Visited a builder of battery-assembly equipment. His customers are small workshops that make e-bike and tool packs. They weld nickel strip to cells by hand, and lose packs to weak or misplaced spots. He wants an enclosed, computer-controlled spot welding machine that works from above. He'll take 60 a year, built to order.

The work:
- Upright 18650 cells, 18.4 mm across and 64.8 to 65.3 mm long, at 20 mm pitch, up to 15 by 8. Nickel strip 8 x 0.2 mm goes on both ends, so the pack is turned over halfway.
- Each cell end gets two pairs of spots, crossed at right angles, with 5 mm between the spots of a pair. Spots must lie within 0.5 mm of their place.
- Contact force must be settable from 20 to 30 N at each spot. No current may flow unless both contacts press.
- Current is up to 5 kA for 10 ms. Normal work is 2 kA for 4 ms, twice a second.
- A full face of 120 cells should take no more than four minutes.

The machine:
- Working travel 400 x 400 mm level and 50 mm in height, at up to 500 mm/s level. Pack and tooling together weigh up to 35 kg.
- 220 V single-phase, 4 kW at most. The shops have air at 5 to 6 bar.
- It must roll through a door 1000 mm wide and 2100 mm high, weigh under 300 kg, and then stand firm on a workshop floor.
- The operator stands, with screen and keyboard at the machine, and will lean on the keyboard's front edge with 150 N.
- It is sold in the EU. Hands must be kept from moving parts while it runs. An emergency stop must end motion and current, drop nothing and leave the pack held.

The designer's answer:

The pack sets the rest. Fifteen by eight cells put the weld centres over 280 x 140 mm. Four minutes for 120 cells is 2 s a cell, with two weld strokes and a quarter turn in it. The forces at the contacts are small. The harder cases are 35 kg of work started and stopped at every cell, 150 N on the end of a screen arm, and 5 kA in cables that follow moving axes.

**Moving the pack or the head**

A bridge that travels over a still pack would drag the weld leads through two cable chains. I fix the bridge, run the head along it (X) and pass the pack beneath on a table (Y). The leads then follow one long axis only.

X and Y can share one module: an extruded base 135 mm wide, two size 15 guides and a 16 x 10 ball screw on a 400 W servo. At 3000 rpm that gives 500 mm/s, and 2π x 1.27 x 0.9 / 0.010 = 718 N. The loaded table is about 49 kg, so 5 m/s² takes 245 N, and the screw and motor rotor add about 125 N of their own. X moves about 12 kg and needs 60 N beside that, plus chain drag. A belt on a 40 mm pulley would give only 1.27 / 0.02 = 64 N without a reducer. A matched angular-contact pair near the motor takes the thrust, and the far bearing floats. Buffers stand 6 mm beyond each end of the 400 mm stroke.

The table is 610 x 390 x 12 mm. Carried by the module alone, 35 kg at its right edge would hang 313 mm beyond the carriage's wing and bend the plate by about 0.9 mm. So a third rail on a riser carries that side.

**Crossed spots through one hole**

Four fixed electrodes would save the turn. But 3 mm electrodes on two crossed 5 mm pairs stand 3.5 mm apart, which leaves 0.5 mm between them for insulation and guiding. I use one pair and turn it. A closed-loop stepper drives a rotor in two 45 mm bore bearings over ±95°. The rotor's inertia is about 1.5 x 0.02² = 0.0006 kg m², so starting it needs some 0.04 N m. The rest of the motor's 1.2 N m is there to bend the weld leads.

If the Z motor alone made the force, the higher contact would take most of it. So each electrode hangs on its own 6 mm plunger with its own spring. The spring rate is about 1.45 N/mm. Squeezed 15.5 mm as set and 3 mm more at the weld, it gives 27 N. A knurled thimble moves 5 mm in and 10 mm out, for about 34 to 12 N. An inductive switch above each plunger block trips within 2.3 mm of give, and both must trip before the supply fires.

Z is a 12 x 5 screw on a 200 W servo with a brake: 720 N and 250 mm/s. It needs about 5 x (9.8 + 5) = 74 N to lift, and up to 70 N against the springs. Two set screws end the stroke 0.6 mm below the weld position, 1.4 mm before the plungers run out of travel. The weld reaction acts about 190 mm ahead of the X guides. That is 13 N m, or about 175 N across rails 76 mm apart.

**Bringing 5 kA to a turning head**

Normal work is 2000 x √(0.004 x 2) = 180 A rms, or 3.6 A/mm² in 50 mm² silicone leads. At 5 kA, leads, joints, electrodes and work add up to 2.1 mΩ and take 10.5 V of the transformer's 12 V. In the lower cabinet the transformer would need about a metre more of each lead. That adds 0.7 mΩ and 3.5 V, which is too much. So it stands with the weld controller on a shelf just behind the bridge.

The leads pass the X chain to insulated terminals on the Z unit. From there, slack loops go to slit copper holders, which laminate plates and sleeves insulate from the plungers. Motor and sensor cables share the chain. A smaller chain takes air and a sensor lead to the table.

**Holding a pack that is turned over**

Metal plates would short the cells, so the fixture is two equal plates of routed phenolic laminate on four steel posts. Pockets of 18.8 mm hold the cells, and foam pads take up their length. The electrodes reach 4 mm from the turning axis, inside weld holes of 6 mm radius. An air cylinder presses the fixture against a side stop with π/4 x 16² x 0.5 = 100 N. A wedge rib on its plate keeps the fixture against the back fence, and a sensor there sees whether it has arrived.

**Building sixty a year**

A welded frame would need its deck and bridge seats machined after welding. I bolt up sawn 40 x 40 aluminium profile instead. Panels are laser-cut and folded. Most blocks and plates are milled from 6061, with corner radii that a cutter can reach, and no part needs a mould. The module base is extruded with 0.5 mm of stock, and both rail seats are milled in one set-up. Dowel pairs sit in a hole and a slot, so their pitch need not be exact.

The cabinet goes together first, with its wired mounting board. Then come the deck, the Y module and the table, then the bridge and shelf, and the Z unit and head from the bench. Weld supply, leads, roof and windows follow. A screwed hatch at the rear opens the space behind the board.

**Against the brief**

- Pack: met. The fixture has 15 by 8 pockets at 20 mm pitch, its pads take up 64.8 to 65.3 mm, and it sits either way up.
- Travel and speed: met, 400 x 400 x 50 mm and 500 mm/s.
- Payload of 35 kg: to be tested. The drive has thrust to spare, but at 5 m/s² the load pulls away from the back fence with 35 x 5 = 175 N. The wedge gives 100 x tan 30° = 58 N against that and friction must do the rest, so heavy tooling needs a gentler ramp.
- Four minutes: to be tested. At 5 m/s² a 20 mm step takes 0.13 s, four Z strokes 0.6 s, the turn about 0.35 s, and settling with welding 0.2 s. That is 1.3 s a cell, or 2.6 minutes.
- Spots within 0.5 mm: missed on paper. Pocket play 0.27, screw 0.05, plunger play and tilt 0.10 and block twist 0.06 make 0.48 mm for the inner cells, before backlash and setting errors. Cells along the edge have fewer pillars round them and can shift by 0.5 mm on their own.
- Force: 12 to 34 N by calculation; to be tested, since the stiff leads push on the plungers too. The thimbles are matched on a gauge.
- Both contacts pressing: to be tested. The controller reads the two switches, but a fault in its program could still fire the supply with a tip in the air. So each switch also works its own relay on the interface board, and the weld trigger's line runs through both. A 65 mm cell with strip on both ends can sink up to 0.7 mm into its lower pad under the tips, which leaves 3 - 0.7 = 2.3 mm of give, no more than the switches may need, and shorter cells leave less. So the weld position must go lower, within the 0.6 mm above the set screws, or the pads must be firmer.
- 5 kA: to be tested, with weld quality. On paper 1.5 V is in hand, but the pulse takes over 50 kW and the weld supply draws only 2.6 kW, so it must store the energy, which its maker has yet to confirm.
- 4 kW: to be tested. Weld supply 2.6, motors 1.0 and the rest 0.3 make 3.9 kW before the motors' and drives' losses, but the work asks far less of the motors than their rating.
- Door: met with the screen arm folded in. The body is about 907 mm wide over guards and screw heads, castors that swing outward on both sides make it about 990 mm, and the beacon ends at 1875 mm.
- Mass: about 250 kg, an estimate; to be weighed. Castors rated 150 kg each have levelling feet that lift the wheels by 10 mm. Starting the loaded table pushes with 245 N, a tenth of the machine's weight, so it won't slide on their rubber pads; its sway is to be tested.
- 150 N on the keyboard edge: to be tested. The tray bracket sees 26.6 N m on 190 mm³, or 140 MPa, which is why it is S355. The four M5 screws that join it to the column each see 150 x 0.256 / (2 x 0.021) = 910 N sideways in 5.5 mm holes. Whether friction holds that must be worked out; if not, they need dowels. The 18 mm swivel pin sees about 80 MPa with the weights. With the arm at full reach to the right, 150 x 0.677 / 0.121 = 840 N would push sideways at each of the two M6 screws that hold its bracket, with only friction to resist it. So a tongue on the bracket, 8 mm wide and 109 mm long, sits in the post's slot between the screws. It takes about 1 kN near each end, or 33 MPa on 10 x 3 mm of the slot's lip.
- Emergency stop: missed in leaving the pack held; the rest is laid out to comply, to be tested. A safety relay takes the motors' torque off and drops two contactors, the weld trigger's relay loses its supply, so that no stored charge can fire, the Z brake sets, and the bistable clamp valve stays as it is. The clamp holds only while there is air, and such a stop keeps to no gentle ramp, so 35 kg can slide toward the operator.
- Hands kept out: missed. The front opening of 820 x 873 mm has no guard, and must be closed before the machine is sold. The table comes 5 mm past the posts, so a light curtain there would stop it too late. The upper bay on the right would let an arm in behind the bridge, so a fixed pane closes it, with a 20 mm finger hole over each of the weld controller's eight keys. The X chain stays about 170 mm from the nearest hole, where ISO 13857 asks for 120 mm.
- Sale in the EU: open. Beside the misses above, the risk assessment, EMC test and declaration of conformity are still to be done.

Two more weak spots are mine. The wedge won't pull in a fixture that was left short of the fence. And the lead loops bend tightest with Z right up, at about 3.2 lead diameters by estimate, so the head should turn only near the work.

Next come three changes. The model below has none of them yet, and all three hold up its release:

1. Close the front with a door, clear of table, button box, screen arm and screen cables, that stays locked while anything moves. Its shape and the way it opens past them have to be worked out.
2. Put a sprung catch ahead of the fixture, strong enough to hold 35 kg through an emergency stop without air. That load has to be worked out.
3. Tighten the pockets. Their play, backlash and setting may take 0.5 - 0.05 - 0.10 - 0.06 = 0.29 mm together; try whether cells still go in by hand.

design.py (build123d, millimetres) builds the pieces and their assembly, and ends with product, the parts list, where each made piece names the folder of its shop programs. Its other words: bodies: what moves as one, the first standing still; joins: how the copies of a body hold; joints: a tree, each at 0 in the pose drawn; stops: copies that meet at the end of a range; loops: pins that close a linkage; couples: gears, screws, belts and cables; springs: their two ends; cables: drawn only; order: each copy with the way it comes from, and how far; show: about six seconds of the product at work; carries: the load of its use; yearly: how many are made in a year; spec: the ratings, loads, sizes and flows of such a product; drives: what moves each axis; tools: tool points with their payload. Part 1 of 6:

FILE: design.py
"""Enclosed single-sided CNC spot welder for cylindrical-cell packs: Y table, X bridge, Z slide, rotary twin-electrode head."""

import math
from collections import defaultdict
from contextlib import contextmanager

from build123d import *


def grid(us, vs):
    return [(u, v) for u in us for v in vs]


def pair(half, middle=0):
    return (middle - half, middle + half)


def row(count, pitch, middle=0):
    return [middle + (k - (count - 1) / 2) * pitch for k in range(count)]


def polar(r, angle):
    return (r * math.cos(math.radians(angle)), r * math.sin(math.radians(angle)))


# ---------------------------------------------------------------- sizes
# Metric fasteners
PITCH = {3: 0.5, 4: 0.7, 5: 0.8, 6: 1, 8: 1.25, 10: 1.5}
CLEAR = {3: 3.4, 4: 4.5, 5: 5.5, 6: 6.6, 8: 9, 10: 11}
SINK = {3: 6, 4: 8, 5: 9.5, 6: 11, 8: 14, 10: 17}
CAP_HEAD = {3: (5.5, 2.5), 4: (7, 3), 5: (8.5, 4), 6: (10, 5), 8: (13, 6), 10: (16, 8)}  # ISO 4762: head, key
BUTTON_HEAD = {3: (5.7, 1.65, 2), 4: (7.6, 2.2, 2.5), 5: (9.5, 2.75, 3), 6: (10.5, 3.3, 4), 8: (14, 4.4, 5)}  # ISO 7380: head, height, key
NUT = {4: (7, 3.2), 5: (8, 4.7), 6: (10, 5.2)}  # ISO 4032: flats, height
THIN_NUT = {8: (13, 4)}  # ISO 4035
CLINCH = {4: (5.4, 7.9, 2), 6: (8.7, 11, 4)}  # self-clinching nuts: hole, body, height
DOWEL_D, DOWEL_L, DOWEL_IN = 5, 16, 9
PIN_TIGHT, BUSH_TIGHT, RING_TIGHT = 0.03, 0.02, 0.01  # interference of pins, bushes and bearing rings
SLIP, RUN = 0.02, 0.06  # clearance of locating and of running fits
DOWEL_SLOT, DOWEL_SLOT_DEEP = (7, DOWEL_D + RUN), DOWEL_L - DOWEL_IN + 1  # takes up the error of pitch between two dowels
NIP = 0.3  # bearing rings stand proud by this much, so that their cap always clamps them
LEAD_IN = 0.5
CENTRE = [(0, 0)]

# Frame: 40 x 40 profile with slot 8
PROFILE, CORE_D, CORE_TAP, KEY_HOLE = 40, 6.8, 20, 6.5
HALF = PROFILE / 2
SLOT_MOUTH, SLOT_LIP, SLOT_WIDE, SLOT_SIDE, SLOT_DEEP, SLOT_FLOOR = 8.2, 4.3, 20.4, 7.6, 12.3, 11
STRIP_W, STRIP_T = 11, 1
WIDTH, FRAME_Z, POST_L = 900, 110, 1530
SPAN = WIDTH - 2 * PROFILE
MID_Y, POST_X = WIDTH / 2, WIDTH / 2 - HALF
POST_YS = pair(POST_X, MID_Y)
ROOF_Z = FRAME_Z + POST_L
LOW_RAIL_Z, DECK_RAIL_Z, TOP_RAIL_Z = FRAME_Z + HALF, 695, ROOF_Z - HALF
DIVIDER_Y = 610
DIVIDER_L = TOP_RAIL_Z - DECK_RAIL_Z - PROFILE
SHORT_L = POST_YS[1] - DIVIDER_Y - PROFILE
CROSS_YS = (300, 660)  # deck cross members

# Casters and their corner plates, measured from the frame's corner
CORNER_PLATE = (130, 100, 10)
CORNER_SCREWS = [(118, HALF), (HALF, 85)]
CASTER_AT, CASTER_PLATE, CASTER_PLATE_T = (68, 52), 70, 4
CASTER_HOLES = grid(pair(27), pair(27))
CASTER_H = FRAME_Z - CORNER_PLATE[2]
WHEEL_D, WHEEL_W, WHEEL_TRAIL = 75, 30, 74
FOOT_LIFT, FOOT_TRAVEL, FOOT_PITCH, FOOT_PAD = 30, 40, 1.75, 3  # M12 levelling feet, wound up; wound down they lift the wheels by 10

# Lower cabinet
SKIN_T, PANEL_GAP, PANEL_FLANGE, PANEL_LIP = 1.2, 2, 30, 12
BAY_Z = (LOW_RAIL_Z + DECK_RAIL_Z) / 2
BAY_H = DECK_RAIL_Z - LOW_RAIL_Z - PROFILE
PANEL_W, PANEL_H = SPAN - 0.6, BAY_H - 1  # the flanges spring out to the profiles
PANEL_SCREWS = grid(pair(200), [HALF])
FAN, FAN_T, FAN_AT = 120, 38, (263, -150)
FAN_HOLES = grid(pair(52.5), pair(52.5))  # 120 mm fan: 105 square
VENT_D, VENT_PITCH, VENT_FIELD = 8, 12, 112
GLAND_AT, ISOLATOR_AT, AIR_INLET_AT, REGULATOR_AT = (230, -190), (230, 205), (380, -120), (325, 60)  # rear panel
HATCH, HATCH_X, HATCH_LAP = (480, 400), -90, 24  # service opening behind the mounting board
HATCH_SCREWS = grid(row(3, 220), pair((HATCH[1] + HATCH_LAP) / 2)) + grid(pair((HATCH[0] + HATCH_LAP) / 2), [0])
AIR_HOLES = grid(pair(28), [0])
DOOR_W, DOOR_H, DOOR_D = 407, BAY_H - 4.5, 14
DOOR_X = SPAN / 2 - PANEL_GAP - DOOR_W / 2
DOOR_PIVOT = (DOOR_W / 2 - 14, 8.5)  # concealed pivots
DOOR_SWING = 112
PIVOT_D, HINGE_T, HINGE_SCREWS = 5, 2, (28, 50)
HANDLE, HANDLE_CUT, HANDLE_X = (46, 114), (38, 104), 50
CATCH_SCREWS = grid(pair(40), [HALF])
FLOOR_W, FLOOR_T, FLOOR_LIP = SPAN - 4, 1.5, 25
FLOOR_SCREW = (118, 85)

# Windows
WINDOW_T, WINDOW_GAP, BLOCK_REACH, BLOCK_SEAT = 5, 3, 15, 2.5
DECK_T, DECK_CORNER, MAT_T = 12, 1, 2
DECK_Z = DECK_RAIL_Z + HALF + DECK_T
MAT_Z = DECK_Z + MAT_T
CEILING_Z = TOP_RAIL_Z - HALF
ROOF_FLANGE, ROOF_SCREWS = 38, grid(row(3, 325), [HALF])
LAMP, LAMP_Y, LAMP_HOLES = (600, 24, 30), 350, grid(pair(200), [0])
BEACON_AT, BEACON_H = (363, 100), 235
BEACON_HOLES = grid(pair(16), pair(16))

# Linear module, the same for X and Y: x along it, y across, z up from its seat
MODULE_L, MODULE_W, MODULE_H, END_T = 800, 135, 72, 8
MODULE_FLOOR, MODULE_WALL, MODULE_WALL_H, CHANNEL_W, CHANNEL_Z = 10, 10.5, 54, 61, 6
RELIEF_W, GROOVE_Z, GROOVE = 57, 30, 3
LEDGE_Z, BED_STOCK = 13, 0.5  # the rails lie against the ledges; feet, seats and ledges are extruded with stock, and milled
COVER_W, COVER_FLAT, COVER_EDGE_Z, COVER_T = 108, 88, 64, 2.5
COVER_UNDER = MODULE_H - COVER_T
MOUNT_Y = 51
MODULE_SCREWS, MODULE_DOWELS = grid((60, 300, 540, 740), pair(MOUNT_Y)), grid((100, 640), [MOUNT_Y])
END_SCREWS = grid(pair(62), [46]) + grid(pair(60), [7])
STROKE, STROKE_START = 400, 105
SCREW_Z, SCREW_D, SCREW_LEAD = 37, 16, 10  # ball screw 1610
RAIL_Y, RAIL_L, RAIL_MID, RAIL_PITCH, RAIL = 38, 560, 305, 60, 15  # size 15 guide
RAIL_SEAT, LEDGE_Y = 8, RAIL_Y + RAIL / 2
GUIDE_L, GUIDE_W, GUIDE_H, GUIDE_X = 61, 34, 28, 33
GUIDE_HOLES, GUIDE_TAP = grid(pair(13), pair(13)), 5
CARRIAGE_L, CARRIAGE_W, CARRIAGE_H, WING_W, KEEL_W, KEEL_Z = 104, 136, 79, 12, 40, 17
CARRIAGE_UNDER, CARRIAGE_DECK, GUIDE_SEAT = MODULE_FLOOR + GUIDE_H, 62, 58.5
WING_Y = (CARRIAGE_W - WING_W) / 2
WING_SCREWS, WING_DOWELS = grid(pair(40), pair(WING_Y)), grid([0], pair(WING_Y))
GUIDE_SCREWS = [(x + u, y + v) for x, y in grid(pair(GUIDE_X), pair(RAIL_Y)) for u, v in GUIDE_HOLES]
NUT_D, NUT_L, NUT_FLANGE_T = 28, 33, 10
NUT_HOLES = grid(pair(13.4), pair(13.4))
IDLE_X, THRUST_X, MOTOR_X, CROSS_T, THRUST_T = 10, 588, 668, 12, 24  # cross blocks
CROSS_W, CROSS_FOOT_W, CROSS_FOOT_Z, COVER_SCREW_Y = 66, 112, 27, 16
TONGUE_ROOM = 0.12  # of a cross block between the shoulders of the base
BUFFER_SPOTS, BUFFER_L = grid(pair(25.5), [56]), 25  # 6 beyond each end of the stroke, with 10 of squeeze before metal meets
IDLE_BEARING, THRUST_BEARING = (10, 26, 8), (12, 28, 8)  # 6000, 7001
THRUST_CAP, THRUST_CAP_T = 42, 3
THRUST_CAP_HOLES = grid(pair(14.5), pair(14.5))
COUPLING_X, COUPLING_L = 635, 34
SERVO, SERVO_PILOT, SERVO_FLANGE_T, SERVO_SHAFT = 60, 50, 7, (14, 30)  # 60 mm servo flange
SERVO_HOLES = grid(pair(24.75), pair(24.75))  # 70 circle
SERVO_L, SERVO_PLUGS = 98, (25, 78)
SOCKET_Y, PLUG_L, NOTCH_W, NOTCH_Z = -SERVO / 2 - 12, 34, 34, 23  # the plugs stand out through open notches in the wall
SENSOR_XS, SENSOR_SCREW_Z, FLAG_X = (73, 110, 497), 38, -20
SENSOR_HOLES = pair(9.5)
FLAG_L, FLAG_T, FLAG_SCREW_Z = 22, 7.5, 66
FLAG_HOLES = pair(6)

# Y axis and table: x from the machine's middle, y from the carriage's middle, z from the table's underside
Y_MODULE_AT = (-141, 85)
TABLE_Y, TABLE_XS, TABLE_D, TABLE_T = 295, (-370, 240), 390, 12
TABLE_UNDER = DECK_Z + CARRIAGE_H
TABLE_Z = TABLE_UNDER + TABLE_T
Y_AT = TABLE_Y - Y_MODULE_AT[1]
RISER_X, RISER_Y, RISER = 148, 380, (40, 600, 20)
RISER_SCREWS, RISER_DOWELS, RISER_SHOULDER = grid(pair(13.5), row(3, 240)), grid([13.5], pair(270)), 3
SPACER = (40, 180, CARRIAGE_H - RISER[2] - GUIDE_H)
SPACER_GUIDES, SPACER_SCREWS, SPACER_SEAT = pair(58), grid([0], pair(22)), 20.5
TABLE_SCREWS = [(Y_MODULE_AT[0] + v, u) for u, v in WING_SCREWS] + [(RISER_X + u, v) for u, v in SPACER_SCREWS]
TABLE_DOWELS = [(Y_MODULE_AT[0] + v, u) for u, v in WING_DOWELS]
SUNK_SEAT = 5.5  # under an M6 head in 12 mm plate
FIXTURE, FIXTURE_AT = (340, 200, 20), (-180, 65)
CELL_PITCH, CELL_COLUMNS, CELL_ROWS, CELL_L = 20, 15, 8, 65
CELL_POCKET, CELL_LEDGE, CELL_LEAD_IN, WELD_HOLE = 18.8, 5.5, 2, 12  # for 18650 cells
CELL_XS, CELL_YS = row(CELL_COLUMNS, CELL_PITCH), row(CELL_ROWS, CELL_PITCH)
RECESS, RECESS_R = (2 * CELL_XS[-1] + CELL_POCKET, 2 * CELL_YS[-1] + CELL_POCKET), 5
PILLARS, PILLAR, PILLAR_R = grid(row(CELL_COLUMNS - 1, CELL_PITCH), row(CELL_ROWS - 1, CELL_PITCH)), 9.5, 2.2  # they leave ways 8.4 wide along and across
NICKEL_W, NICKEL_T, NICKEL_L = 8, 0.2, RECESS[1] - 0.4
PAD_T, PAD_SQUEEZE = 1, 0.3  # soft foam, about 1 N a cell; takes cells of 64.8 to 65.3 with one strip or two
CELL_Z = CELL_LEDGE + PAD_T - PAD_SQUEEZE + NICKEL_T
FIXTURE_POST_L = 2 * (CELL_Z - FIXTURE[2]) + CELL_L
FIXTURE_POSTS, FIXTURE_POST_D, FIXTURE_SINK = grid(pair(158), pair(88)), 16, 4
PILOT_D, PILOT_L, PILOT_TAPER, PILOT_TAP = 10, FIXTURE[2] - FIXTURE_SINK - 0.2, 2, 14
STOP, FENCE = (16, 232, 79), (560, 12, 81)
FENCE_Y = FIXTURE_AT[1] + FIXTURE[1] / 2
STOP_AT = (FIXTURE_AT[0] - (FIXTURE[0] + STOP[0]) / 2, FENCE_Y - STOP[1] / 2)
FENCE_AT = (STOP_AT[0] + (FENCE[0] - STOP[0]) / 2, FENCE_Y + FENCE[1] / 2)
STOP_SCREWS, FENCE_SCREWS = grid([0], pair(85)), grid((-240, 40, 240), [0])
FENCE_WINDOWS, FENCE_WINDOW, FENCE_WINDOW_Z = (-112, 174), (15, 36), 31
EYE_Z, EYE_HOLES = 16.5, pair(12)  # the sensor looks at the edge of the lower fixture plate
CLAMP_X, CLAMP_Y = FIXTURE_AT[0] + FIXTURE[0] / 2, 103
CLAMP_PLATE, CLAMP_LIFT = (12, 100, 78), 3
WEDGE_IN, WEDGE_TIP, WEDGE_ANGLE, WEDGE_CLEAR = 3, 4, 30, 0.5
WEDGE_SLOPE = math.tan(math.radians(WEDGE_ANGLE))
WEDGE_FOOT = WEDGE_TIP / 2 + (WEDGE_IN + WEDGE_CLEAR) / WEDGE_SLOPE
CLAMP_BASE_XS, CLAMP_BASE_W, CLAMP_BASE_T = (18, 170), 84, 15  # from the clamping face
CLAMP_SUNK, CLAMP_SCREWS = grid([100], pair(32)), grid([160], pair(32))
CLAMP_BACKING = grid([CLAMP_BASE_XS[1] + CAP_HEAD[6][0] / 2], pair(25))  # two screw heads take the thrust of the clamp base
CYLINDER, CYLINDER_X, TOOL_PLATE_T = (48, 64, 30), 25, 8
CYLINDER_SCREWS = grid((33, 65), pair(12))
CLAMP_AXIS_Z = CLAMP_BASE_T + CYLINDER[2] / 2
TOOL_SCREWS = grid(pair(14), [CLAMP_AXIS_Z])
AIR_PORTS = grid((38, 60), [0])
CLAMP_RANGE = (-15, 5)

# Bridge, shelf and weld supply
BRIDGE_Z, BRIDGE_Y, X_MODULE_X, HEAD_X = 1035, DIVIDER_Y - HALF, -436, -278
BRIDGE_RAIL_ZS = pair(MOUNT_Y, BRIDGE_Z)
X_AT = HEAD_X - X_MODULE_X
SHELF_Z, SHELF_T, SHELF_W, SHELF_YS, SHELF_LIP = BRIDGE_RAIL_ZS[1] + HALF, 3, 880, (592, 858), 30
SHELF_FRONT_SCREWS, SHELF_SIDE_SCREWS = grid((-40, 190), [DIVIDER_Y]), grid(pair(POST_X), [750])
SHELF_SLOT, SUPPLY_HOLE = (-200, 646, 80, 22), (-62, 805)  # cable ways
TRANSFORMER, TRANSFORMER_AT = (257, 200, 248), (-240, 760)
WELDER, WELDER_AT = (440, 200, 266), (200, 750)  # its end stays clear of the window blocks
CASE_FOOT, CASE_SEAM = 8, 2
SENSE_OUT, SENSE_IN = (-40, 190), (-180, 120)  # the thermostat lead leaves the transformer on its left and enters the controller from behind
TRANSFORMER_FEET, WELDER_FEET = grid(pair(100), pair(70)), grid(pair(170), pair(70))
OUTPUT_STUDS = grid((-55, -15), [185])
WELDER_KEYS, FINGER_HOLE = grid(row(4, 32), (85, 120)), 20
TRANSFORMER_SOCKET, WELDER_SOCKET, PRIMARY_D, PRIMARY_L, PRIMARY_TAIL = (75, 60), (85, 225), 26, 14, (40, 0, 15)  # the primary cable

# Drag chains: pitch, height, width, wall, links in the lower run, in the bend and in the upper run
X_CHAIN, Y_CHAIN = (45, 37, 54, 6, 1, 4, 6), (28, 18, 30, 4, 6, 3, 5)
X_CHAIN_AT, Y_CHAIN_AT = (-7, 575), (260, 516)  # first pivot
CHAIN_BAR, CHAIN_TONGUE = 2.5, 5
CHAIN_TRAY_XS, CHAIN_TRAY_YS, CHAIN_TRAY_T = (-112, 222), (542, 622), 2
CHAIN_BRACKET_W, BRACKET_T = 88, 3
CHAIN_BRACKET_Z = 175
CHAIN_BRACKET_SCREWS, Z_EARTH_SCREW = grid(pair(18), [CHAIN_BRACKET_Z]), [(0, CHAIN_BRACKET_Z)]
TABLE_BRACKET_SCREWS = grid([204], (124, 180))

# Z unit: x from the head's axis, y from the carriage's face, z from its lower end
Z_UNIT_Y, Z_UNIT_Z = BRIDGE_Y - CARRIAGE_H, 950
Z_W, Z_H, Z_BASE_T, Z_FRONT = 98, 190, 12, -72
Z_SCREW_Y, Z_SCREW_D, Z_LEAD = -42, 12, 5  # ball screw 1205
Z_AXIS = [(0, Z_SCREW_Y)]
Z_RANGE = (-15, 35)
Z_MOUNT = [(u, BRIDGE_Z - Z_UNIT_Z + v) for u, v in WING_SCREWS]
Z_DOWELS = [(u, BRIDGE_Z - Z_UNIT_Z + v) for u, v in WING_DOWELS]
Z_FOOT_H, Z_FOOT_EAR, Z_FOOT_POCKET, Z_TOP, Z_TOP_EAR = 24, 17, 7, 140, 154
Z_FOOT_SCREWS, Z_TOP_SCREWS = grid(pair(31), [8.5]), grid(pair(38), (163, 181))
Z_THRUST_BEARING, Z_TOP_BEARING, Z_TOP_SEAT = (8, 22, 7), (10, 19, 5), Z_TOP + 1.5  # 708A, 6800
Z_CAP_HOLES, Z_CAP_D, Z_CAP_BORE, Z_CAP_T = grid(pair(11.5), pair(11.5)), 42, 18, 2
Z_RAIL_X, Z_RAIL_L, Z_RAIL_MID, Z_RAIL_SEAT = 33, 106, 84, 4.5  # size 12 miniature guide
Z_RAIL_HOLES = row(4, 25)
Z_GUIDE_H, Z_GUIDE_HOLES, Z_GUIDE_TAP = 13, grid(pair(10), pair(10)), 3.5
SLIDE_Z, SLIDE_W, SLIDE_H, SLIDE_FRONT, SLIDE_SEAT = 72, 96, 60, -73, -42
SLIDE_GUIDE_SCREWS = [(x + u, v) for x in pair(Z_RAIL_X) for u, v in Z_GUIDE_HOLES]
SLIDE_SCREWS, SLIDE_DOWELS = grid(pair(32), (46, 58)), grid(pair(12), [-14])
HORN_X, HORN_Y, HORN_Z = 26, -59, 64  # two horns of the slide reach up to the head plate's screws
Z_NUT_D, Z_NUT_SEAT, Z_NUT_FLANGE_T, Z_NUT_HOLES = 22, 17, 8, grid(pair(16), [0])
SIDE_T, SIDE_D = 4, 56
SIDE_SCREW_YS, SIDE_SCREW_ZS = (-46, -6), (8.5, 172)
TERMINAL, TERMINAL_AT, TERMINAL_HOLES, TERMINAL_SEAT = (30, 46, 18), (-30, 120), grid([0], pair(16)), 6
Z_SWITCH_AT, Z_SWITCH_Z, Z_SWITCH_L, Z_PAD_AT = (40, -35), Z_TOP_EAR + 2, 42, (0, -64)  # the switch looks down from its hole, and sees the slide over the last 11 of the stroke
DEPTH_STOPS = grid(pair(39), [-62])  # set 0.6 under the weld position, they end Z 1.4 before the plungers go solid

# Head: from the R axis at the housing's underside
HEAD_Y, HEAD_Z, R_RANGE = 380, 978, (-95, 95)
HOUSING_D, HOUSING_H, HOUSING_LIP, HEAD_CAP_T = 76, 69, 3, 3
HEAD_PLATE_T, HEAD_PLATE_H = 12, 170
HEAD_BACK = Z_UNIT_Y + SLIDE_FRONT - HEAD_Y
HOUSING_BACK = HEAD_BACK - HEAD_PLATE_T
SLIDE_RISE = Z_UNIT_Z + SLIDE_Z - HEAD_Z
HOUSING_SCREWS, HEAD_CAP_HOLES = grid(pair(25), (14, 55)), grid(pair(23.7), pair(23.7))
ROTOR_BEARING = (45, 58, 7)  # 6809
ROTOR_D, ROTOR_ZS = 48.5, (-1, HOUSING_H + HEAD_CAP_T + 2)
SPINDLE_D, SPINDLE_Z, SPINDLE_L, SPINDLE_FLAT, SPINDLE_SCREW_Z, R_COUPLING_Z = 8, 50, 102, 3.5, 56, 140
STEPPER, STEPPER_L, STEPPER_PILOT, STEPPER_FLANGE_T = 57, 97, 38.1, 6  # NEMA 23
STEPPER_HOLES = grid(pair(23.57), pair(23.57))
R_PLATE_W, R_PLATE_T = 62, 13
R_COUPLING_L, STEPPER_SHAFT_L, FLAT_L = 28, 30, 16
DOWN_GAP = 0.5  # from a down switch to its plunger block at full travel
R_PLATE_SCREWS = grid(pair(20), [HEAD_BACK - HEAD_PLATE_T / 2])
R_SWITCH_Z, R_SWITCH_HOLES = 80, pair(14)
VANE_R, VANE_T, VANE_EDGES = 36, 10, (-10, 90)  # it covers the switch at every positive angle and at no negative one
VANE_SCREWS, CLIP_AT, CLIP_EYE = grid((-9, -1), [16]), (7, 24), (7, 3.75)
R_STOP_R = 33.5  # the vane's edges meet two screw heads on the cap
R_STOP_HALF = math.degrees(math.asin(CAP_HEAD[4][0] / 2 / R_STOP_R))
R_STOPS = [polar(R_STOP_R, edge + end + half) for edge, end, half in zip(VANE_EDGES, R_RANGE, pair(R_STOP_HALF))]
SPLITTER, SPLITTER_Z, SPLITTER_HOLES, SPLITTER_XS, SENSOR_PLUG_L = (42, 22, 16), 153, pair(26), row(3, 13), 18
SENSOR_PLUG_D, SENSOR_WAY = 6.5, 7  # M5 plugs, IEC 61076-2-105: those of the down switches pass through the rotor
PLUNGER_AT, PIN_AT, DOWN_SWITCH_AT = (15, 0), (6, -14), (8, 13)  # the left side is the right one turned half round
BUSH_BORE, BUSH_D, BUSH_L, BUSH_FLANGE_D, BUSH_FLANGE_T = 6, 8, 12, 10, 1.5  # the bore is H7 once the bush is pressed in
PLUNGER_D, PLUNGER_TRAVEL, SPIGOT_D = BUSH_BORE - RUN, 5, 5
GUIDE_PIN_D, GUIDE_PIN_L = BUSH_BORE - 0.1, 40  # its greater play takes up the error of pitch
BARREL_D, BARREL_H, BARREL_SPIGOT, BARREL_IN, BARREL_BORE = 16, 44, 12, 6.5, 9
SEAT_D, SEAT_T = 10.5, 3
SEAT_Z = ROTOR_ZS[1] - BARREL_IN - PLUNGER_TRAVEL - SEAT_T
BARREL_TAP = ROTOR_ZS[1] - SEAT_Z + BUSH_FLANGE_T - 3
THIMBLE_D, THIMBLE_H, THIMBLE_Z, THIMBLE_THREAD, THIMBLE_BORE = 20, 27, 103, 20, 23
SPRING_D, SPRING_WIRE, SPRING_COILS, SPRING_FREE = 8, 1, 20, 79  # 1.5 N/mm, 23 N as set
SPRING_L = THIMBLE_Z + THIMBLE_BORE - SEAT_Z - SEAT_T
BLOCK_XS, BLOCK_D, BLOCK_H, BLOCK_Z, INSULATOR_T = (1, 27), 40, 14, -25, 2
HOLDER_Z = BLOCK_Z - INSULATOR_T
DOWN_SWITCH_Z, DOWN_SWITCH_L, DOWN_SWITCH_TAP = BLOCK_Z + BLOCK_H + PLUNGER_TRAVEL + DOWN_GAP, 22, 20
HOLDER_XS, HOLDER_D, HOLDER_ARM, HOLDER_H, JAW_X = (0.5, 38), 20, 12, 29, 13
HOLDER_SCREWS, JAW_SCREW, SLIT, SLIT_X = grid([22.5], pair(5)), (8, -21), 0.8, 16
SLEEVE_D, SLEEVE_FLANGE_T, SLEEVE_IN, WASHER_T = 5, 1.5, 3, 0.5
SLEEVE_L = HOLDER_ARM + INSULATOR_T + SLEEVE_IN
ELECTRODE_X, ELECTRODE_D, ELECTRODE_L, TIP_D = 2.5, 3, 50, 1.5
TIP_Z = HOLDER_Z - ELECTRODE_L  # the electrode butts on the insulator
LUG_T, LUG_L, LUG_D, LUG_WASHER_T = 3, 30, 14, 1.5
LUG_DIP = 15  # the weld loops leave their terminals forward, this far below the level

# Button box
BOX, BOX_LID, BOX_Z = (75, 195, 65), 37, 1502
BOX_X = (BOX[0] - SPAN) / 2
BUTTON_ZS = row(4, 39, 5)[::-1]  # selector, stop, reset, start, in 22 mm holes
BOX_SCREWS, STRAP_SCREWS = grid([0], (-65, 35)), grid([-POST_X - BOX_X], (-65, 35))
BOX_OUTLET, BUZZER_AT = (-24, BUTTON_ZS[0]), (20, 78)

# Monitor arm
ARM_Z, ARM, ARM_L, ARM_ANGLE, ARM_OUT = 1135, 30, 415, -64, 28
ARM_PIN_D, ARM_COLLAR_D, ARM_COLLAR_L, ARM_PIN_TAP, ARM_PIN_SHORT = 18, 24, 30, 19, 1
NYLON_T, END_WASHER_T, WAVE_GAP = 2, 2, 0.8
ARM_BRACKET_W, ARM_BRACKET_T, ARM_BRACKET_ZS = 40, 7, (-54, 94)  # from the arm's underside
ARM_LUGS = ((-21, -NYLON_T), (ARM + ARM_COLLAR_L, 78))
ARM_BRACKET_SCREWS = grid([0], (-35, 86))
ARM_TONGUE, ARM_TONGUE_ZS = (SLOT_MOUTH - 0.2, 4), (-29, 80)  # in the post's slot, between the slot nuts
ARM_RANGE, SWIVEL_RANGE, MONITOR_TURN = (-70, 79), (-27, 89), -5
HEEL_Y = -25  # the heel of the arm meets the bracket before the tray can reach the head
SWIVEL_Z, SWIVEL_H = ARM + NYLON_T + ARM_COLLAR_L, 36
COLUMN_W, COLUMN_D, COLUMN_Y, COLUMN_ZS, STAND_T = 110, 45, -30, (-26, 350), 2
COLUMN_SCREWS = grid(pair(42), [81])
CHEEK_BOLTS = [(-15, -54), (3, -43)]
MONITOR, MONITOR_Z = (437, 277, 55), 297
VESA = grid(pair(37.5), pair(37.5))  # VESA 75, M4
MONITOR_PLUG = (17, -15, -146)
TRAY, TRAY_T, TRAY_LIP, TRAY_Y, TRAY_Z = (400, 166), 2, 12, -207, -28
TRAY_SCREWS = grid(pair(35), (-15, 55))
WRIST_REST, WRIST_Y, KEYBOARD, KEYBOARD_Y = (388, 48, 18), -55, (360, 104, 12), 26

# Control gear on the mounting board: x as the machine's, y up from the cabinet floor, z toward the doors
FLOOR_Z = FRAME_Z + FLOOR_T
BOARD_W, BOARD_T, BOARD_FLANGE, BOARD_Y = 730, 2, 32, CROSS_YS[1] - HALF
BOARD_H = DECK_RAIL_Z - HALF - FLOOR_Z
BOARD_SCREWS = grid(pair(250), [CROSS_YS[1]])
DUCT, DUCT_Y, DUCT_SLOT_PITCH, DUCT_HOLES = (700, 80, 64), 290, 20, grid(row(3, 330), [0])
DUCT_BEAD = 0.6  # the lid snaps this far into the grooves of the fingers
UPPER_ROW_Y, LOWER_ROW_Y = 370, 215  # the terminal faces toward the duct
SERVO_DRIVE, SERVO_DRIVE_XS = (70, 160, 140), (-320, -240, -160)
STEPPER_DRIVE, STEPPER_DRIVE_X = (56, 118, 76), -80
CONTROLLER, CONTROLLER_X = (200, 110, 64), 80
PCB, PCB_T, PCB_AT, PCB_STANDOFF = (140, 80), 1.6, (270, 410), 8
PCB_HOLES = grid(row(3, 65), pair(35))
STANDOFF_D = 4.2
PCB_TERMINAL_XS = row(6, 20)
DIN_L, DIN_X, DIN_Y, DIN_HOLES = 520, -100, 170, grid(row(3, 250), [0])  # DIN rail 35 x 7.5
DIN_GEAR = {"Breaker": ([-335], 36, 72), "Mains filter": ([-282], 56, 66), "Contactor": (pair(25, -200), 45, 86), "Safety relay": ([-125], 45, 110),
            "Power supply": ([-60], 63, 114), "Terminal row": ([60], 150, 64)}  # places, width, depth
VALVE_AT, EARTH_AT = (260, 170), (180, 120)
EARTH_LUG_L, EARTH_LUG_T, EARTH_X, EARTH_Z, STUD_COLLAR = 22, 1, 376, 370, 0.8
COMPUTER, COMPUTER_AT = (230, 180, 62), (-120, 330)
COMPUTER_HOLES = grid(pair(123), pair(60))
DECK_SCREWS = grid(pair(300), POST_YS + CROSS_YS)
GROMMET_D, GROMMETS = 40, {"monitor": (384, 70), "table": (260, 595), "y": (0, 825), "head": (384, 720), "supply": (384, 790)}


# ---------------------------------------------------------------- features
WAYS = {"+X": (1, 0, 0), "-X": (-1, 0, 0), "+Y": (0, 1, 0), "-Y": (0, -1, 0), "+Z": (0, 0, 1), "-Z": (0, 0, -1)}
ALONG = {"X": (0, 90, 0), "Y": (-90, 0, 0), "Z": (0, 0, 0)}
ON_FLOOR = (Align.CENTER, Align.CENTER, Align.MIN)
CUT = Mode.SUBTRACT


def point(axis, spot, along):
    """The point at `along` on an axis; spot gives its other two coordinates in the order x, y, z."""
    u, v = spot
    return {"X": (along, u, v), "Y": (u, along, v), "Z": (u, v, along)}[axis]


def shifted(spots, du=0, dv=0):
    return [(u + du, v + dv) for u, v in spots]


def both_ways(spot):
    return [spot, (-spot[0], -spot[1])]


def symmetric(half):
    """A whole outline from its right half."""
    return half + [(-u, v) for u, v in half[::-1]]


def block(xs, ys, zs, mode=Mode.ADD):
    with Locations((sum(xs) / 2, sum(ys) / 2, sum(zs) / 2)):
        Box(*(abs(b - a) for a, b in (xs, ys, zs)), mode=mode)


def boss(axis, spots, d, start, end, mode=Mode.ADD):
    with Locations(*[point(axis, spot, (start + end) / 2) for spot in spots]):
        Cylinder(d / 2, abs(end - start), rotation=ALONG[axis], mode=mode)


def holes(axis, spots, d, start, end):
    boss(axis, spots, d, start, end, CUT)


def tapped(axis, spots, d, face, depth, pitch=None):
    """Blind threads, with the tap drill three pitches deeper; depth has the sign of the way in."""
    pitch = pitch or PITCH[d]
    holes(axis, spots, d, face, face + depth)
    holes(axis, spots, round(d - pitch, 1), face, face + depth + math.copysign(3 * pitch, depth))


def counterbored(axis, spots, d, face, seat, far):
    holes(axis, spots, SINK[d], face, seat)
    holes(axis, spots, CLEAR[d], face, far)


def seat(axis, spot, d, face, end):
    """A bore for a bearing or a pilot, with its lead-in."""
    holes(axis, [spot], d, face, end)
    way = math.copysign(1, end - face)
    with Locations(point(axis, spot, face + way * LEAD_IN / 2)):
        Cone(d / 2 + LEAD_IN * (way > 0), d / 2 + LEAD_IN * (way < 0), LEAD_IN, rotation=ALONG[axis], mode=CUT)


def hole_and_slot(axis, spots, face, far, depth):
    """A reamed hole for the first dowel, and for the second a slot that points at it; depth has the sign of the way in."""
    first, second = (Vector(point(axis, spot, face)) for spot in spots)
    holes(axis, spots[:1], DOWEL_D, face, far)
    with BuildSketch(Plane(second, x_dir=second - first, z_dir=WAYS["+" + axis])) as slot:
        SlotOverall(*DOWEL_SLOT)
    extrude(slot.sketch, amount=depth, mode=CUT)


def turned(*outline):
    """Revolves an outline of (diameter, z) about Z."""
    with BuildSketch(Plane.XZ) as half:
        Polygon(*[(d / 2, z) for d, z in outline], align=None)
    revolve(half.sketch, Axis.Z)


def flange(side, at, span, high, t):
    """A square bend of radius t and its leg, on a sheet that lies from z = 0 to t and ends 2 t short of the leg's outside, `at`. A negative height folds down."""
    out, up = (1 if side[0] == "+" else -1), math.copysign(1, high)
    axis, centre = ("Y" if side[1] == "X" else "X"), (at - 2 * t * out, t / 2 + 1.5 * t * up)
    with BuildPart(mode=Mode.PRIVATE) as bend:
        boss(axis, [centre], 4 * t, *span)
        holes(axis, [centre], 2 * t, *span)
        across = [(centre[0], at), span][::1 if axis == "Y" else -1]
        block(*across, (centre[1], centre[1] - 2 * t * up), Mode.INTERSECT)
        if abs(high) > 2 * t:
            across = [(at - t * out, at), span][::1 if axis == "Y" else -1]
            block(*across, (centre[1], centre[1] + high - 2 * t * up))
    add(bend.part)


def pan(wide, high, t, side_flange, end_flange):
    """A sheet with all four edges folded up."""
    xs, ys = pair(wide / 2 - 2 * t), pair(high / 2 - 2 * t)
    block(xs, ys, (0, t))
    for sign, way in (("-", -1), ("+", 1)):
        flange(sign + "X", way * wide / 2, ys, side_flange, t)
        flange(sign + "Y", way * high / 2, xs, end_flange, t)


def chain_rise(chain):
    """From the pivots of a drag chain's lower run to those of its upper run."""
    return chain[0] / math.sin(math.pi / 2 / chain[5])


def chain_holes(chain):
    """The screws of an end bracket: away from its pivot, and across."""
    return grid([0.75 * chain[0]], pair(chain[2] / 6))


# ---------------------------------------------------------------- frame
def profile_section():
    slot = symmetric([(SLOT_FLOOR / 2, -SLOT_DEEP), (SLOT_WIDE / 2, -SLOT_SIDE), (SLOT_WIDE / 2, -SLOT_LIP), (SLOT_MOUTH / 2, -SLOT_LIP),
                      (SLOT_MOUTH / 2, -STRIP_T), (STRIP_W / 2 + 0.2, -STRIP_T), (STRIP_W / 2 + 0.2, 0)])
    with BuildSketch() as section:
        RectangleRounded(PROFILE, PROFILE, 2)
        with PolarLocations(HALF, 4):
            Polygon(*slot, align=None, rotation=-90, mode=CUT)
        with GridLocations(30.4, 30.4, 2, 2):
            Rectangle(5.4, 5.4, mode=CUT)
        Circle(CORE_D / 2, mode=CUT)
    return section.sketch


def tapped_profile(length):
    extrude(profile_section(), amount=length)
    holes("Z", CENTRE, 8, 0, CORE_TAP)
    holes("Z", CENTRE, 8, length, length - CORE_TAP)


def make_post():
    levels = [z - FRAME_Z for z in (LOW_RAIL_Z, DECK_RAIL_Z, TOP_RAIL_Z)]
    with BuildPart() as post:
        extrude(profile_section(), amount=POST_L)
        holes("Z", CENTRE, 8, 0, 14)
        holes("X", grid([0], levels), KEY_HOLE, -HALF, HALF)  # the key reaches the rails' screws through these
        holes("Y", grid([0], levels + [BRIDGE_RAIL_ZS[1] - FRAME_Z]), KEY_HOLE, -HALF, HALF)
    return post.part


def make_rail():
    with BuildPart() as rail:
        tapped_profile(SPAN)
    return rail.part


def make_side_rail():
    with BuildPart() as rail:
        tapped_profile(SPAN)
        holes("X", grid([0], [y - PROFILE for y in CROSS_YS]), KEY_HOLE, -HALF, HALF)
        counterbored("Y", [(0, DIVIDER_Y - PROFILE)], 8, HALF, HALF - SLOT_DEEP, -HALF)
    return rail.part


def make_divider():
    levels = [z - DECK_RAIL_Z - HALF for z in BRIDGE_RAIL_ZS]
    with BuildPart() as divider:
        tapped_profile(DIVIDER_L)
        holes("X", grid([0], levels), KEY_HOLE, -HALF, HALF)
        holes("Y", [(0, levels[1])], KEY_HOLE, -HALF, HALF)
    return divider.part


def make_short_rail():
    with BuildPart() as rail:
        tapped_profile(SHORT_L)
    return rail.part


def slot_strip(length):
    leg, under = SLOT_MOUTH / 2 - 0.1, -SLOT_LIP - 0.05
    with BuildPart() as strip:
        with BuildSketch():
            Polygon(*symmetric([(leg - 0.8, -STRIP_T), (leg - 0.8, under - 1.6), (leg - 0.2, under - 1.6), (leg + 0.5, under - 0.3), (leg + 0.5, under),
                                (leg, under), (leg, -STRIP_T), (STRIP_W / 2, -STRIP_T), (STRIP_W / 2, 0)]), align=None)
        extrude(amount=length)
    return strip.part


def make_post_strip():
    return slot_strip(POST_L)


def make_lower_post_strip():
    return slot_strip(ARM_Z + ARM_BRACKET_ZS[0] - FRAME_Z)


def make_upper_post_strip():
    return slot_strip(ROOF_Z - ARM_Z - ARM_BRACKET_ZS[1])


def make_rail_strip():
    return slot_strip(SPAN)


def make_divider_strip():
    return slot_strip(DIVIDER_L)


def make_short_strip():
    return slot_strip(SHORT_L)


def make_corner_plate():
    length, width, t = CORNER_PLATE
    with BuildPart() as plate:
        with BuildSketch():
            RectangleRounded(length, width, 3, align=Align.MIN)
        extrude(amount=t / 2, both=True)
        holes("Z", [(HALF, HALF)], CLEAR[8], *pair(t / 2))
        holes("Z", CORNER_SCREWS, CLEAR[6], *pair(t / 2))
        holes("Z", [CASTER_AT], 14, *pair(t / 2))  # for the stem of the foot
        holes("Z", shifted(CASTER_HOLES, *CASTER_AT) + [FLOOR_SCREW], 6, *pair(t / 2))
    return plate.part


def from_corners(spot):
    """A spot measured from a corner of the frame, at all four corners."""
    return grid(pair(WIDTH / 2 - spot[0]), pair(WIDTH / 2 - spot[1], MID_Y))


def make_floor_pan():
    with BuildPart() as floor:
        pan(FLOOR_W, FLOOR_W, FLOOR_T, FLOOR_LIP, FLOOR_LIP)
        holes("Z", shifted(from_corners(FLOOR_SCREW), 0, -MID_Y), CLEAR[6], 0, FLOOR_T)
        holes("Z", shifted(BOARD_SCREWS, 0, -MID_Y), CLINCH[6][0], 0, FLOOR_T)
        holes("Z", shifted(COMPUTER_HOLES, COMPUTER_AT[0], COMPUTER_AT[1] - MID_Y), CLINCH[4][0], 0, FLOOR_T)
    return floor.part


def make_side_panel():
    rise = VENT_PITCH * math.sin(math.radians(60))
    vents = [(VENT_PITCH * (i + j % 2 / 2), rise * j) for i in range(-6, 7) for j in range(-6, 7)]
    with BuildPart() as panel:
        pan(PANEL_W, PANEL_H, SKIN_T, PANEL_FLANGE, PANEL_LIP)
        holes("X", PANEL_SCREWS, CLEAR[6], *pair(SPAN / 2))
        holes("Z", shifted([v for v in vents if math.hypot(*v) <= (VENT_FIELD - VENT_D) / 2], *FAN_AT), VENT_D, 0, SKIN_T)
        holes("Z", shifted(FAN_HOLES, *FAN_AT), CLEAR[4], 0, SKIN_T)
    return panel.part


REAR_NUTS = shifted(HATCH_SCREWS, HATCH_X) + shifted(AIR_HOLES, *REGULATOR_AT)


def make_rear_panel():
    with BuildPart() as panel:
        pan(PANEL_W, PANEL_H, SKIN_T, PANEL_FLANGE, PANEL_LIP)
        holes("X", PANEL_SCREWS, CLEAR[6], *pair(SPAN / 2))
        holes("Z", [GLAND_AT], 20.5, 0, SKIN_T)
        holes("Z", [ISOLATOR_AT], 22.5, 0, SKIN_T)
        holes("Z", [AIR_INLET_AT], 14.5, 0, SKIN_T)
        holes("Z", REAR_NUTS, CLINCH[4][0], 0, SKIN_T)
        with BuildSketch(), Locations((HATCH_X, 0)):
            RectangleRounded(*HATCH, 12)
        extrude(amount=SKIN_T, mode=CUT)
    return panel.part


def make_service_cover():
    with BuildPart() as cover:
        with BuildSketch():
            RectangleRounded(HATCH[0] + 2 * HATCH_LAP, HATCH[1] + 2 * HATCH_LAP, 8)
        extrude(amount=SKIN_T)
        holes("Z", HATCH_SCREWS, CLEAR[4], 0, SKIN_T)
    return cover.part


def make_door():
    with BuildPart() as door:
        pan(DOOR_W, DOOR_H, SKIN_T, DOOR_D, DOOR_D)
        holes("Y", [DOOR_PIVOT], PIVOT_D + 0.3, *pair(DOOR_H / 2))
        with BuildSketch(), Locations((HANDLE_X - DOOR_X, 0)):
            Rectangle(*HANDLE_CUT)
        extrude(amount=SKIN_T, mode=CUT)
    return door.part


def deck_outline(inset, gap):
    """The deck's square, notched round the posts and dividers."""
    with BuildSketch() as outline:
        with Locations((0, MID_Y - inset / 2)):
            Rectangle(WIDTH - 2 * inset, WIDTH - inset)
        with Locations(*from_corners((0, 0))):
            RectangleRounded(2 * (PROFILE + gap), 2 * (PROFILE + gap), 4.5, mode=CUT)
        with Locations(*grid(pair(WIDTH / 2), [DIVIDER_Y])):
            RectangleRounded(2 * (PROFILE + gap), PROFILE + 2 * gap, 4.5, mode=CUT)
        with Locations(*GROMMETS.values()):
            Circle(GROMMET_D / 2, mode=CUT)
    return outline.sketch


Y_MODULE_SCREWS = [(Y_MODULE_AT[0] - v, Y_MODULE_AT[1] + u) for u, v in MODULE_SCREWS]
DECK_DOWELS = [(Y_MODULE_AT[0] - v, Y_MODULE_AT[1] + u) for u, v in MODULE_DOWELS] + shifted(RISER_DOWELS, RISER_X, RISER_Y)
Y_CHAIN_SCREWS = [(Y_CHAIN_AT[0] + v, Y_CHAIN_AT[1] + u) for u, v in chain_holes(Y_CHAIN)]


def make_deck():
    with BuildPart() as deck:
        extrude(deck_outline(0, 1), amount=DECK_T)
        rim = deck.faces().filter_by(GeomType.PLANE).filter_by(lambda f: max(abs(f.center().X), abs(f.center().Y - MID_Y)) > POST_X + HALF / 2)
        fillet(rim.edges().filter_by(Axis.Z), DECK_CORNER)
        counterbored("Z", DECK_SCREWS, 6, DECK_T, SUNK_SEAT, 0)
        holes("Z", Y_MODULE_SCREWS, 6, 0, DECK_T)
        holes("Z", DECK_DOWELS, DOWEL_D - PIN_TIGHT, 0, DECK_T)
        holes("Z", shifted(RISER_SCREWS, RISER_X, RISER_Y), 5, 0, DECK_T)
        holes("Z", Y_CHAIN_SCREWS, 4, 0, DECK_T)
    return deck.part


def make_mat():
    with BuildPart() as mat:
        extrude(deck_outline(WINDOW_T + 1, 1.5), amount=MAT_T)
        block(pair(MODULE_W / 2 + 1, Y_MODULE_AT[0]), (Y_MODULE_AT[1] - 1, WIDTH), (0, MAT_T), CUT)
        block(pair(RISER[0] / 2 + 1, RISER_X), pair(RISER[1] / 2 + 1, RISER_Y), (0, MAT_T), CUT)
        holes("Z", Y_CHAIN_SCREWS, CLEAR[5], 0, MAT_T)
    return mat.part


def make_roof():
    beacon = (BEACON_AT[0], MID_Y - BEACON_AT[1])
    with BuildPart() as roof:
        pan(PANEL_W, PANEL_W, SKIN_T, ROOF_FLANGE, ROOF_FLANGE)
        for axis in "XY":
            holes(axis, ROOF_SCREWS, CLEAR[6], *pair(SPAN / 2))
        holes("Z", shifted(BEACON_HOLES, *beacon) + shifted(LAMP_HOLES, 0, MID_Y - LAMP_Y), CLEAR[4], 0, SKIN_T)
        holes("Z", [beacon], 14, 0, SKIN_T)
    return roof.part


# Window bays: width, lower and upper edge, heights of the blocks at the sides, places of the blocks at the top
SIDE_BAY = (DIVIDER_Y - HALF - PROFILE, DECK_Z, CEILING_Z, (758, 1165, 1572), [0])
REAR_BAY = (SPAN, DECK_Z, CEILING_Z, (895, 1235, 1572), pair(130))
LOW_BAY = (SHORT_L, DECK_Z, SHELF_Z - PROFILE, (758, 900, 1042), [])
HIGH_BAY = (SHORT_L, SHELF_Z, CEILING_Z, (1165, 1572), [])


def window(bay):
    wide, low, high, sides, tops = bay
    with BuildPart() as pane:
        with BuildSketch(), Locations((0, (high - low) / 2)):
            RectangleRounded(wide - WINDOW_GAP, high - low - 2 * WINDOW_GAP, 2)
        extrude(amount=WINDOW_T)
        holes("Z", shifted(grid(pair(wide / 2 - BLOCK_REACH), sides) + grid(tops, [high - BLOCK_REACH]), 0, -low), CLEAR[6], 0, WINDOW_T)
    return pane.part


def make_side_window():
    return window(SIDE_BAY)


def make_rear_window():
    return window(REAR_BAY)


def make_low_window():
    return window(LOW_BAY)


def make_high_window():
    return window(HIGH_BAY)


def make_right_high_window():
    keys = shifted(WELDER_KEYS, DIVIDER_Y + HALF + SHORT_L / 2 - WELDER_AT[1], SHELF_T)
    with BuildPart() as pane:  # a finger reaches the weld controller's keys, and nothing else
        add(window(HIGH_BAY))
        holes("Z", keys, FINGER_HOLE, 0, WINDOW_T)
    return pane.part


def make_shelf():
    x, y, long, wide = SHELF_SLOT
    inner, back = pair(SPAN / 2 - 2), SHELF_YS[1] - 2 * SHELF_T
    with BuildPart() as shelf:
        block(inner, (SHELF_YS[0], back), (0, SHELF_T))
        block(pair(SHELF_W / 2), (DIVIDER_Y + HALF + 2, back - 2 * SHELF_T), (0, SHELF_T))
        flange("+Y", SHELF_YS[1], inner, -SHELF_LIP, SHELF_T)
        holes("Z", SHELF_FRONT_SCREWS + SHELF_SIDE_SCREWS, CLEAR[6], 0, SHELF_T)
        holes("Z", shifted(TRANSFORMER_FEET, *TRANSFORMER_AT) + shifted(WELDER_FEET, *WELDER_AT), CLEAR[6], 0, SHELF_T)
        with BuildSketch(), Locations((x, y)):
            SlotOverall(long, wide)
        extrude(amount=SHELF_T, mode=CUT)
        holes("Z", [SUPPLY_HOLE], GROMMET_D, 0, SHELF_T)
    return shelf.part


def make_box_strap():
    with BuildPart() as strap:
        with BuildSketch(), Locations((-17, -15)):
            RectangleRounded(102, 124, 4)
        extrude(amount=BRACKET_T)
        holes("Z", BOX_SCREWS, CLEAR[4], 0, BRACKET_T)
        holes("Z", STRAP_SCREWS, CLEAR[6], 0, BRACKET_T)
    return strap.part


def ears(size):
    """The two screws above and below a case on the mounting board."""
    return grid([size[0] / 2 - 6], [-5]) + grid([6 - size[0] / 2], [size[1] + 5])


UPPER_GEAR = [("Servo drive", SERVO_DRIVE, x) for x in SERVO_DRIVE_XS] + [("Stepper drive", STEPPER_DRIVE, STEPPER_DRIVE_X), ("Controller", CONTROLLER, CONTROLLER_X)]
GEAR_SCREWS = [spot for _, size, x in UPPER_GEAR for spot in shifted(ears(size), x, UPPER_ROW_Y)] + shifted(AIR_HOLES, *VALVE_AT)
BOARD_NUTS = GEAR_SCREWS + shifted(DUCT_HOLES, 0, DUCT_Y) + shifted(DIN_HOLES, DIN_X, DIN_Y)


def make_mounting_board():
    with BuildPart() as board:
        block(pair(BOARD_W / 2), (2 * BOARD_T, BOARD_H - 2 * BOARD_T), (0, BOARD_T))
        flange("-Y", 0, pair(BOARD_W / 2), -BOARD_FLANGE, BOARD_T)
        flange("+Y", BOARD_H, pair(BOARD_W / 2), -BOARD_FLANGE, BOARD_T)
        holes("Y", [(x, BOARD_Y - y) for x, y in BOARD_SCREWS], CLEAR[6], 0, BOARD_H)
        holes("Z", BOARD_NUTS, CLINCH[4][0], 0, BOARD_T)
        holes("Z", shifted(PCB_HOLES, *PCB_AT), STANDOFF_D, 0, BOARD_T)
        holes("Z", [EARTH_AT], CLEAR[6], 0, BOARD_T)
    return board.part


def make_interface_board():
    with BuildPart() as board:
        with BuildSketch():
            Rectangle(*PCB)
        extrude(amount=PCB_T)
        holes("Z", PCB_HOLES, 3.2, 0, PCB_T)
    return board.part


# ---------------------------------------------------------------- linear module
def rail_holes(length):
    return row(round(length / RAIL_PITCH), RAIL_PITCH)


MODULE_RAIL_SCREWS = shifted(grid(rail_holes(RAIL_L), pair(RAIL_Y)), RAIL_MID)
CROSS_MIDDLES = (IDLE_X + CROSS_T / 2, THRUST_X + THRUST_T / 2, MOTOR_X + CROSS_T / 2, MODULE_L - END_T - CROSS_T / 2)
COVER_SCREWS = grid(CROSS_MIDDLES[::3], pair(COVER_SCREW_Y))
SENSOR_SCREWS = [(x + u, SENSOR_SCREW_Z) for x in SENSOR_XS for u in SENSOR_HOLES]
PLUG_XS = [MOTOR_X + CROSS_T + x for x in SERVO_PLUGS]

def module_profile(stock=0):
    side, inner = MODULE_W / 2, MODULE_W / 2 - MODULE_WALL
    with BuildPart() as profile:
        with BuildSketch(Plane.YZ.offset(END_T)):
            Polygon(*symmetric([(RELIEF_W / 2, 1), (RELIEF_W / 2, -stock), (side, -stock), (side, MODULE_WALL_H), (inner, MODULE_WALL_H), (inner, LEDGE_Z + stock),
                                (LEDGE_Y - stock, LEDGE_Z + stock), (LEDGE_Y - stock, MODULE_FLOOR + stock), (CHANNEL_W / 2, MODULE_FLOOR + stock),
                                (CHANNEL_W / 2, CHANNEL_Z)]), align=None)
            with Locations(*grid(pair(side), [GROOVE_Z])):
                Rectangle(2 * GROOVE, GROOVE, mode=CUT)
        extrude(amount=MODULE_L - 2 * END_T)
    return profile.part


def make_module_base():
    side, inner = MODULE_W / 2, MODULE_W / 2 - MODULE_WALL
    with BuildPart() as base:
        add(module_profile())
        with BuildSketch(Plane.XY.offset(MODULE_FLOOR)), Locations(*[(x, 0) for x, y in MODULE_SCREWS if y > 0]):
            RectangleRounded(20, 2 * inner - 0.6, 5.5)  # the screw heads lie under the guide blocks
        extrude(amount=LEDGE_Z, mode=CUT)
        for x in PLUG_XS:
            block(pair(NOTCH_W / 2, x), (-side, -inner), (NOTCH_Z, MODULE_WALL_H), CUT)
        holes("Z", MODULE_SCREWS, CLEAR[6], 0, MODULE_FLOOR)
        hole_and_slot("Z", MODULE_DOWELS, 0, LEDGE_Z, DOWEL_SLOT_DEEP)
        holes("Z", MODULE_RAIL_SCREWS, 4, 0, MODULE_FLOOR)
        holes("Z", grid(CROSS_MIDDLES, pair(MOUNT_Y)), 5, 0, LEDGE_Z)
        holes("Y", SENSOR_SCREWS, 3, -side, -inner)
        tapped("X", END_SCREWS, 4, END_T, 10)
        tapped("X", END_SCREWS, 4, MODULE_L - END_T, -10)
    return base.part


def make_module_cover():
    with BuildPart() as cover:
        with BuildSketch(Plane.YZ.offset(END_T)):
            Polygon(*symmetric([(COVER_FLAT / 2 - 1, COVER_UNDER), (COVER_W / 2 - 2, COVER_EDGE_Z), (COVER_W / 2, COVER_EDGE_Z),
                                (COVER_W / 2, COVER_EDGE_Z + 2), (COVER_FLAT / 2, MODULE_H)]), align=None)
            with Locations(*grid(pair(COVER_FLAT / 2 - 4), [MODULE_H])):
                Rectangle(1.5, 1, mode=CUT)
        extrude(amount=MODULE_L - 2 * END_T)
        holes("Z", COVER_SCREWS, CLEAR[4], COVER_UNDER, MODULE_H)
    return cover.part


def make_end_plate():
    side, shoulder = MODULE_W / 2, MODULE_WALL_H + 2
    with BuildPart() as plate:
        with BuildSketch(Plane.YZ) as outline:
            Polygon(*symmetric([(side, 0), (side, shoulder), (COVER_W / 2 + 1, shoulder), (COVER_W / 2, COVER_EDGE_Z + 2), (COVER_FLAT / 2, MODULE_H)]), align=None)
            fillet(outline.vertices().filter_by(lambda v: v.Y > 1), 4.5)
        extrude(amount=END_T)
        counterbored("X", END_SCREWS, 4, 0, END_T / 2, END_T)
        block((0, END_T), pair(RELIEF_W / 2), (0, 1), CUT)
    return plate.part


def cross_block(t):
    """Stands on the base's ledges, with a tongue between the shoulders that the rails lie against."""
    keel, tongue = CHANNEL_W / 2 - 0.5, LEDGE_Y - TONGUE_ROOM / 2
    with BuildSketch(Plane.YZ) as outline:
        Polygon(*symmetric([(keel, CHANNEL_Z + 0.5), (keel, MODULE_FLOOR + 0.5), (tongue, MODULE_FLOOR + 0.5), (tongue, LEDGE_Z), (CROSS_FOOT_W / 2, LEDGE_Z),
                            (CROSS_FOOT_W / 2, CROSS_FOOT_Z), (CROSS_W / 2, CROSS_FOOT_Z), (CROSS_W / 2, COVER_UNDER)]), align=None)
        fillet(outline.vertices().filter_by(lambda v: v.Y == CROSS_FOOT_Z and abs(v.X) == CROSS_W / 2), 6.5)
    extrude(outline.sketch, amount=t)
    holes("Z", grid([t / 2], pair(MOUNT_Y)), CLEAR[5], LEDGE_Z, CROSS_FOOT_Z)


def make_idle_block():
    with BuildPart() as idle:
        cross_block(CROSS_T)
        seat("X", (0, SCREW_Z), IDLE_BEARING[1], CROSS_T, 0)
        holes("X", BUFFER_SPOTS, 4, 0, CROSS_T)
        tapped("Z", grid([CROSS_T / 2], pair(COVER_SCREW_Y)), 4, COVER_UNDER, -9)
    return idle.part


def make_thrust_block():
    with BuildPart() as thrust:
        cross_block(THRUST_T)
        seat("X", (0, SCREW_Z), THRUST_BEARING[1], THRUST_T, THRUST_T + NIP - 2 * THRUST_BEARING[2])
        holes("X", [(0, SCREW_Z)], 22, 0, THRUST_T)
        tapped("X", shifted(THRUST_CAP_HOLES, 0, SCREW_Z), 4, THRUST_T, -9)
        tapped("X", BUFFER_SPOTS, 4, 0, 10)
    return thrust.part


def make_thrust_cap():
    with BuildPart() as cap:
        with BuildSketch():
            RectangleRounded(THRUST_CAP, THRUST_CAP, 5)
            Circle(11.5, mode=CUT)
        extrude(amount=THRUST_CAP_T)
        holes("Z", THRUST_CAP_HOLES, CLEAR[4], 0, THRUST_CAP_T)
    return cap.part


def make_servo_plate():
    with BuildPart() as plate:
        cross_block(CROSS_T)
        seat("X", (0, SCREW_Z), SERVO_PILOT, CROSS_T, 0)
        holes("X", shifted(SERVO_HOLES, 0, SCREW_Z), 5, 0, CROSS_T)
    return plate.part


def make_carriage():
    side, inner, end = CARRIAGE_W / 2, CARRIAGE_W / 2 - WING_W, CARRIAGE_L / 2
    with BuildPart() as carriage:
        with BuildSketch(Plane.YZ):
            Polygon(*symmetric([(KEEL_W / 2, KEEL_Z), (KEEL_W / 2, CARRIAGE_UNDER), (inner, CARRIAGE_UNDER), (inner, MODULE_WALL_H + 1), (side, MODULE_WALL_H + 1),
                                (side, CARRIAGE_H), (inner, CARRIAGE_H), (inner, CARRIAGE_DECK)]), align=None)
        extrude(amount=end, both=True)
        seat("X", (0, SCREW_Z), NUT_D, end, end - NUT_L - 1)
        holes("X", [(0, SCREW_Z)], 20, -end, end)
        tapped("X", shifted(NUT_HOLES, 0, SCREW_Z), 5, end, -12)
        counterbored("Z", GUIDE_SCREWS, 4, CARRIAGE_DECK, GUIDE_SEAT, CARRIAGE_UNDER)
        tapped("Z", WING_SCREWS, 6, CARRIAGE_H, -13)
        holes("Z", WING_DOWELS, DOWEL_D - PIN_TIGHT, CARRIAGE_H, CARRIAGE_H - DOWEL_IN - 1)
        tapped("Y", grid(pair(FLAG_HOLES[1], FLAG_X), [FLAG_SCREW_Z]), 3, -side, 7)
    return carriage.part


def make_flag():
    with BuildPart() as flag:
        with BuildSketch(Plane.YZ):
            Polygon((0, 6), (-FLAG_T, 6), (-FLAG_T, -23), (2 - FLAG_T, -23), (2 - FLAG_T, -6), (0, -6), align=None)
        extrude(amount=FLAG_L / 2, both=True)
        holes("Y", grid(FLAG_HOLES, [0]), CLEAR[3], 0, -FLAG_T)
    return flag.part


# ---------------------------------------------------------------- table
def make_riser():
    with BuildPart() as riser:
        Box(*RISER, align=ON_FLOOR)
        block((-RISER[0] / 2, -RAIL / 2), pair(RISER[1] / 2), (0, RISER[2] + RISER_SHOULDER))
        hole_and_slot("Z", RISER_DOWELS, 0, RISER[2], DOWEL_SLOT_DEEP)
        counterbored("Z", RISER_SCREWS, 5, RISER[2] + RISER_SHOULDER, RISER[2] / 2, 0)
        tapped("Z", grid([0], rail_holes(RISER[1])), 4, RISER[2], -10)
    return riser.part


SPACER_GUIDE_SCREWS = [(u, y + v) for y in SPACER_GUIDES for u, v in GUIDE_HOLES]
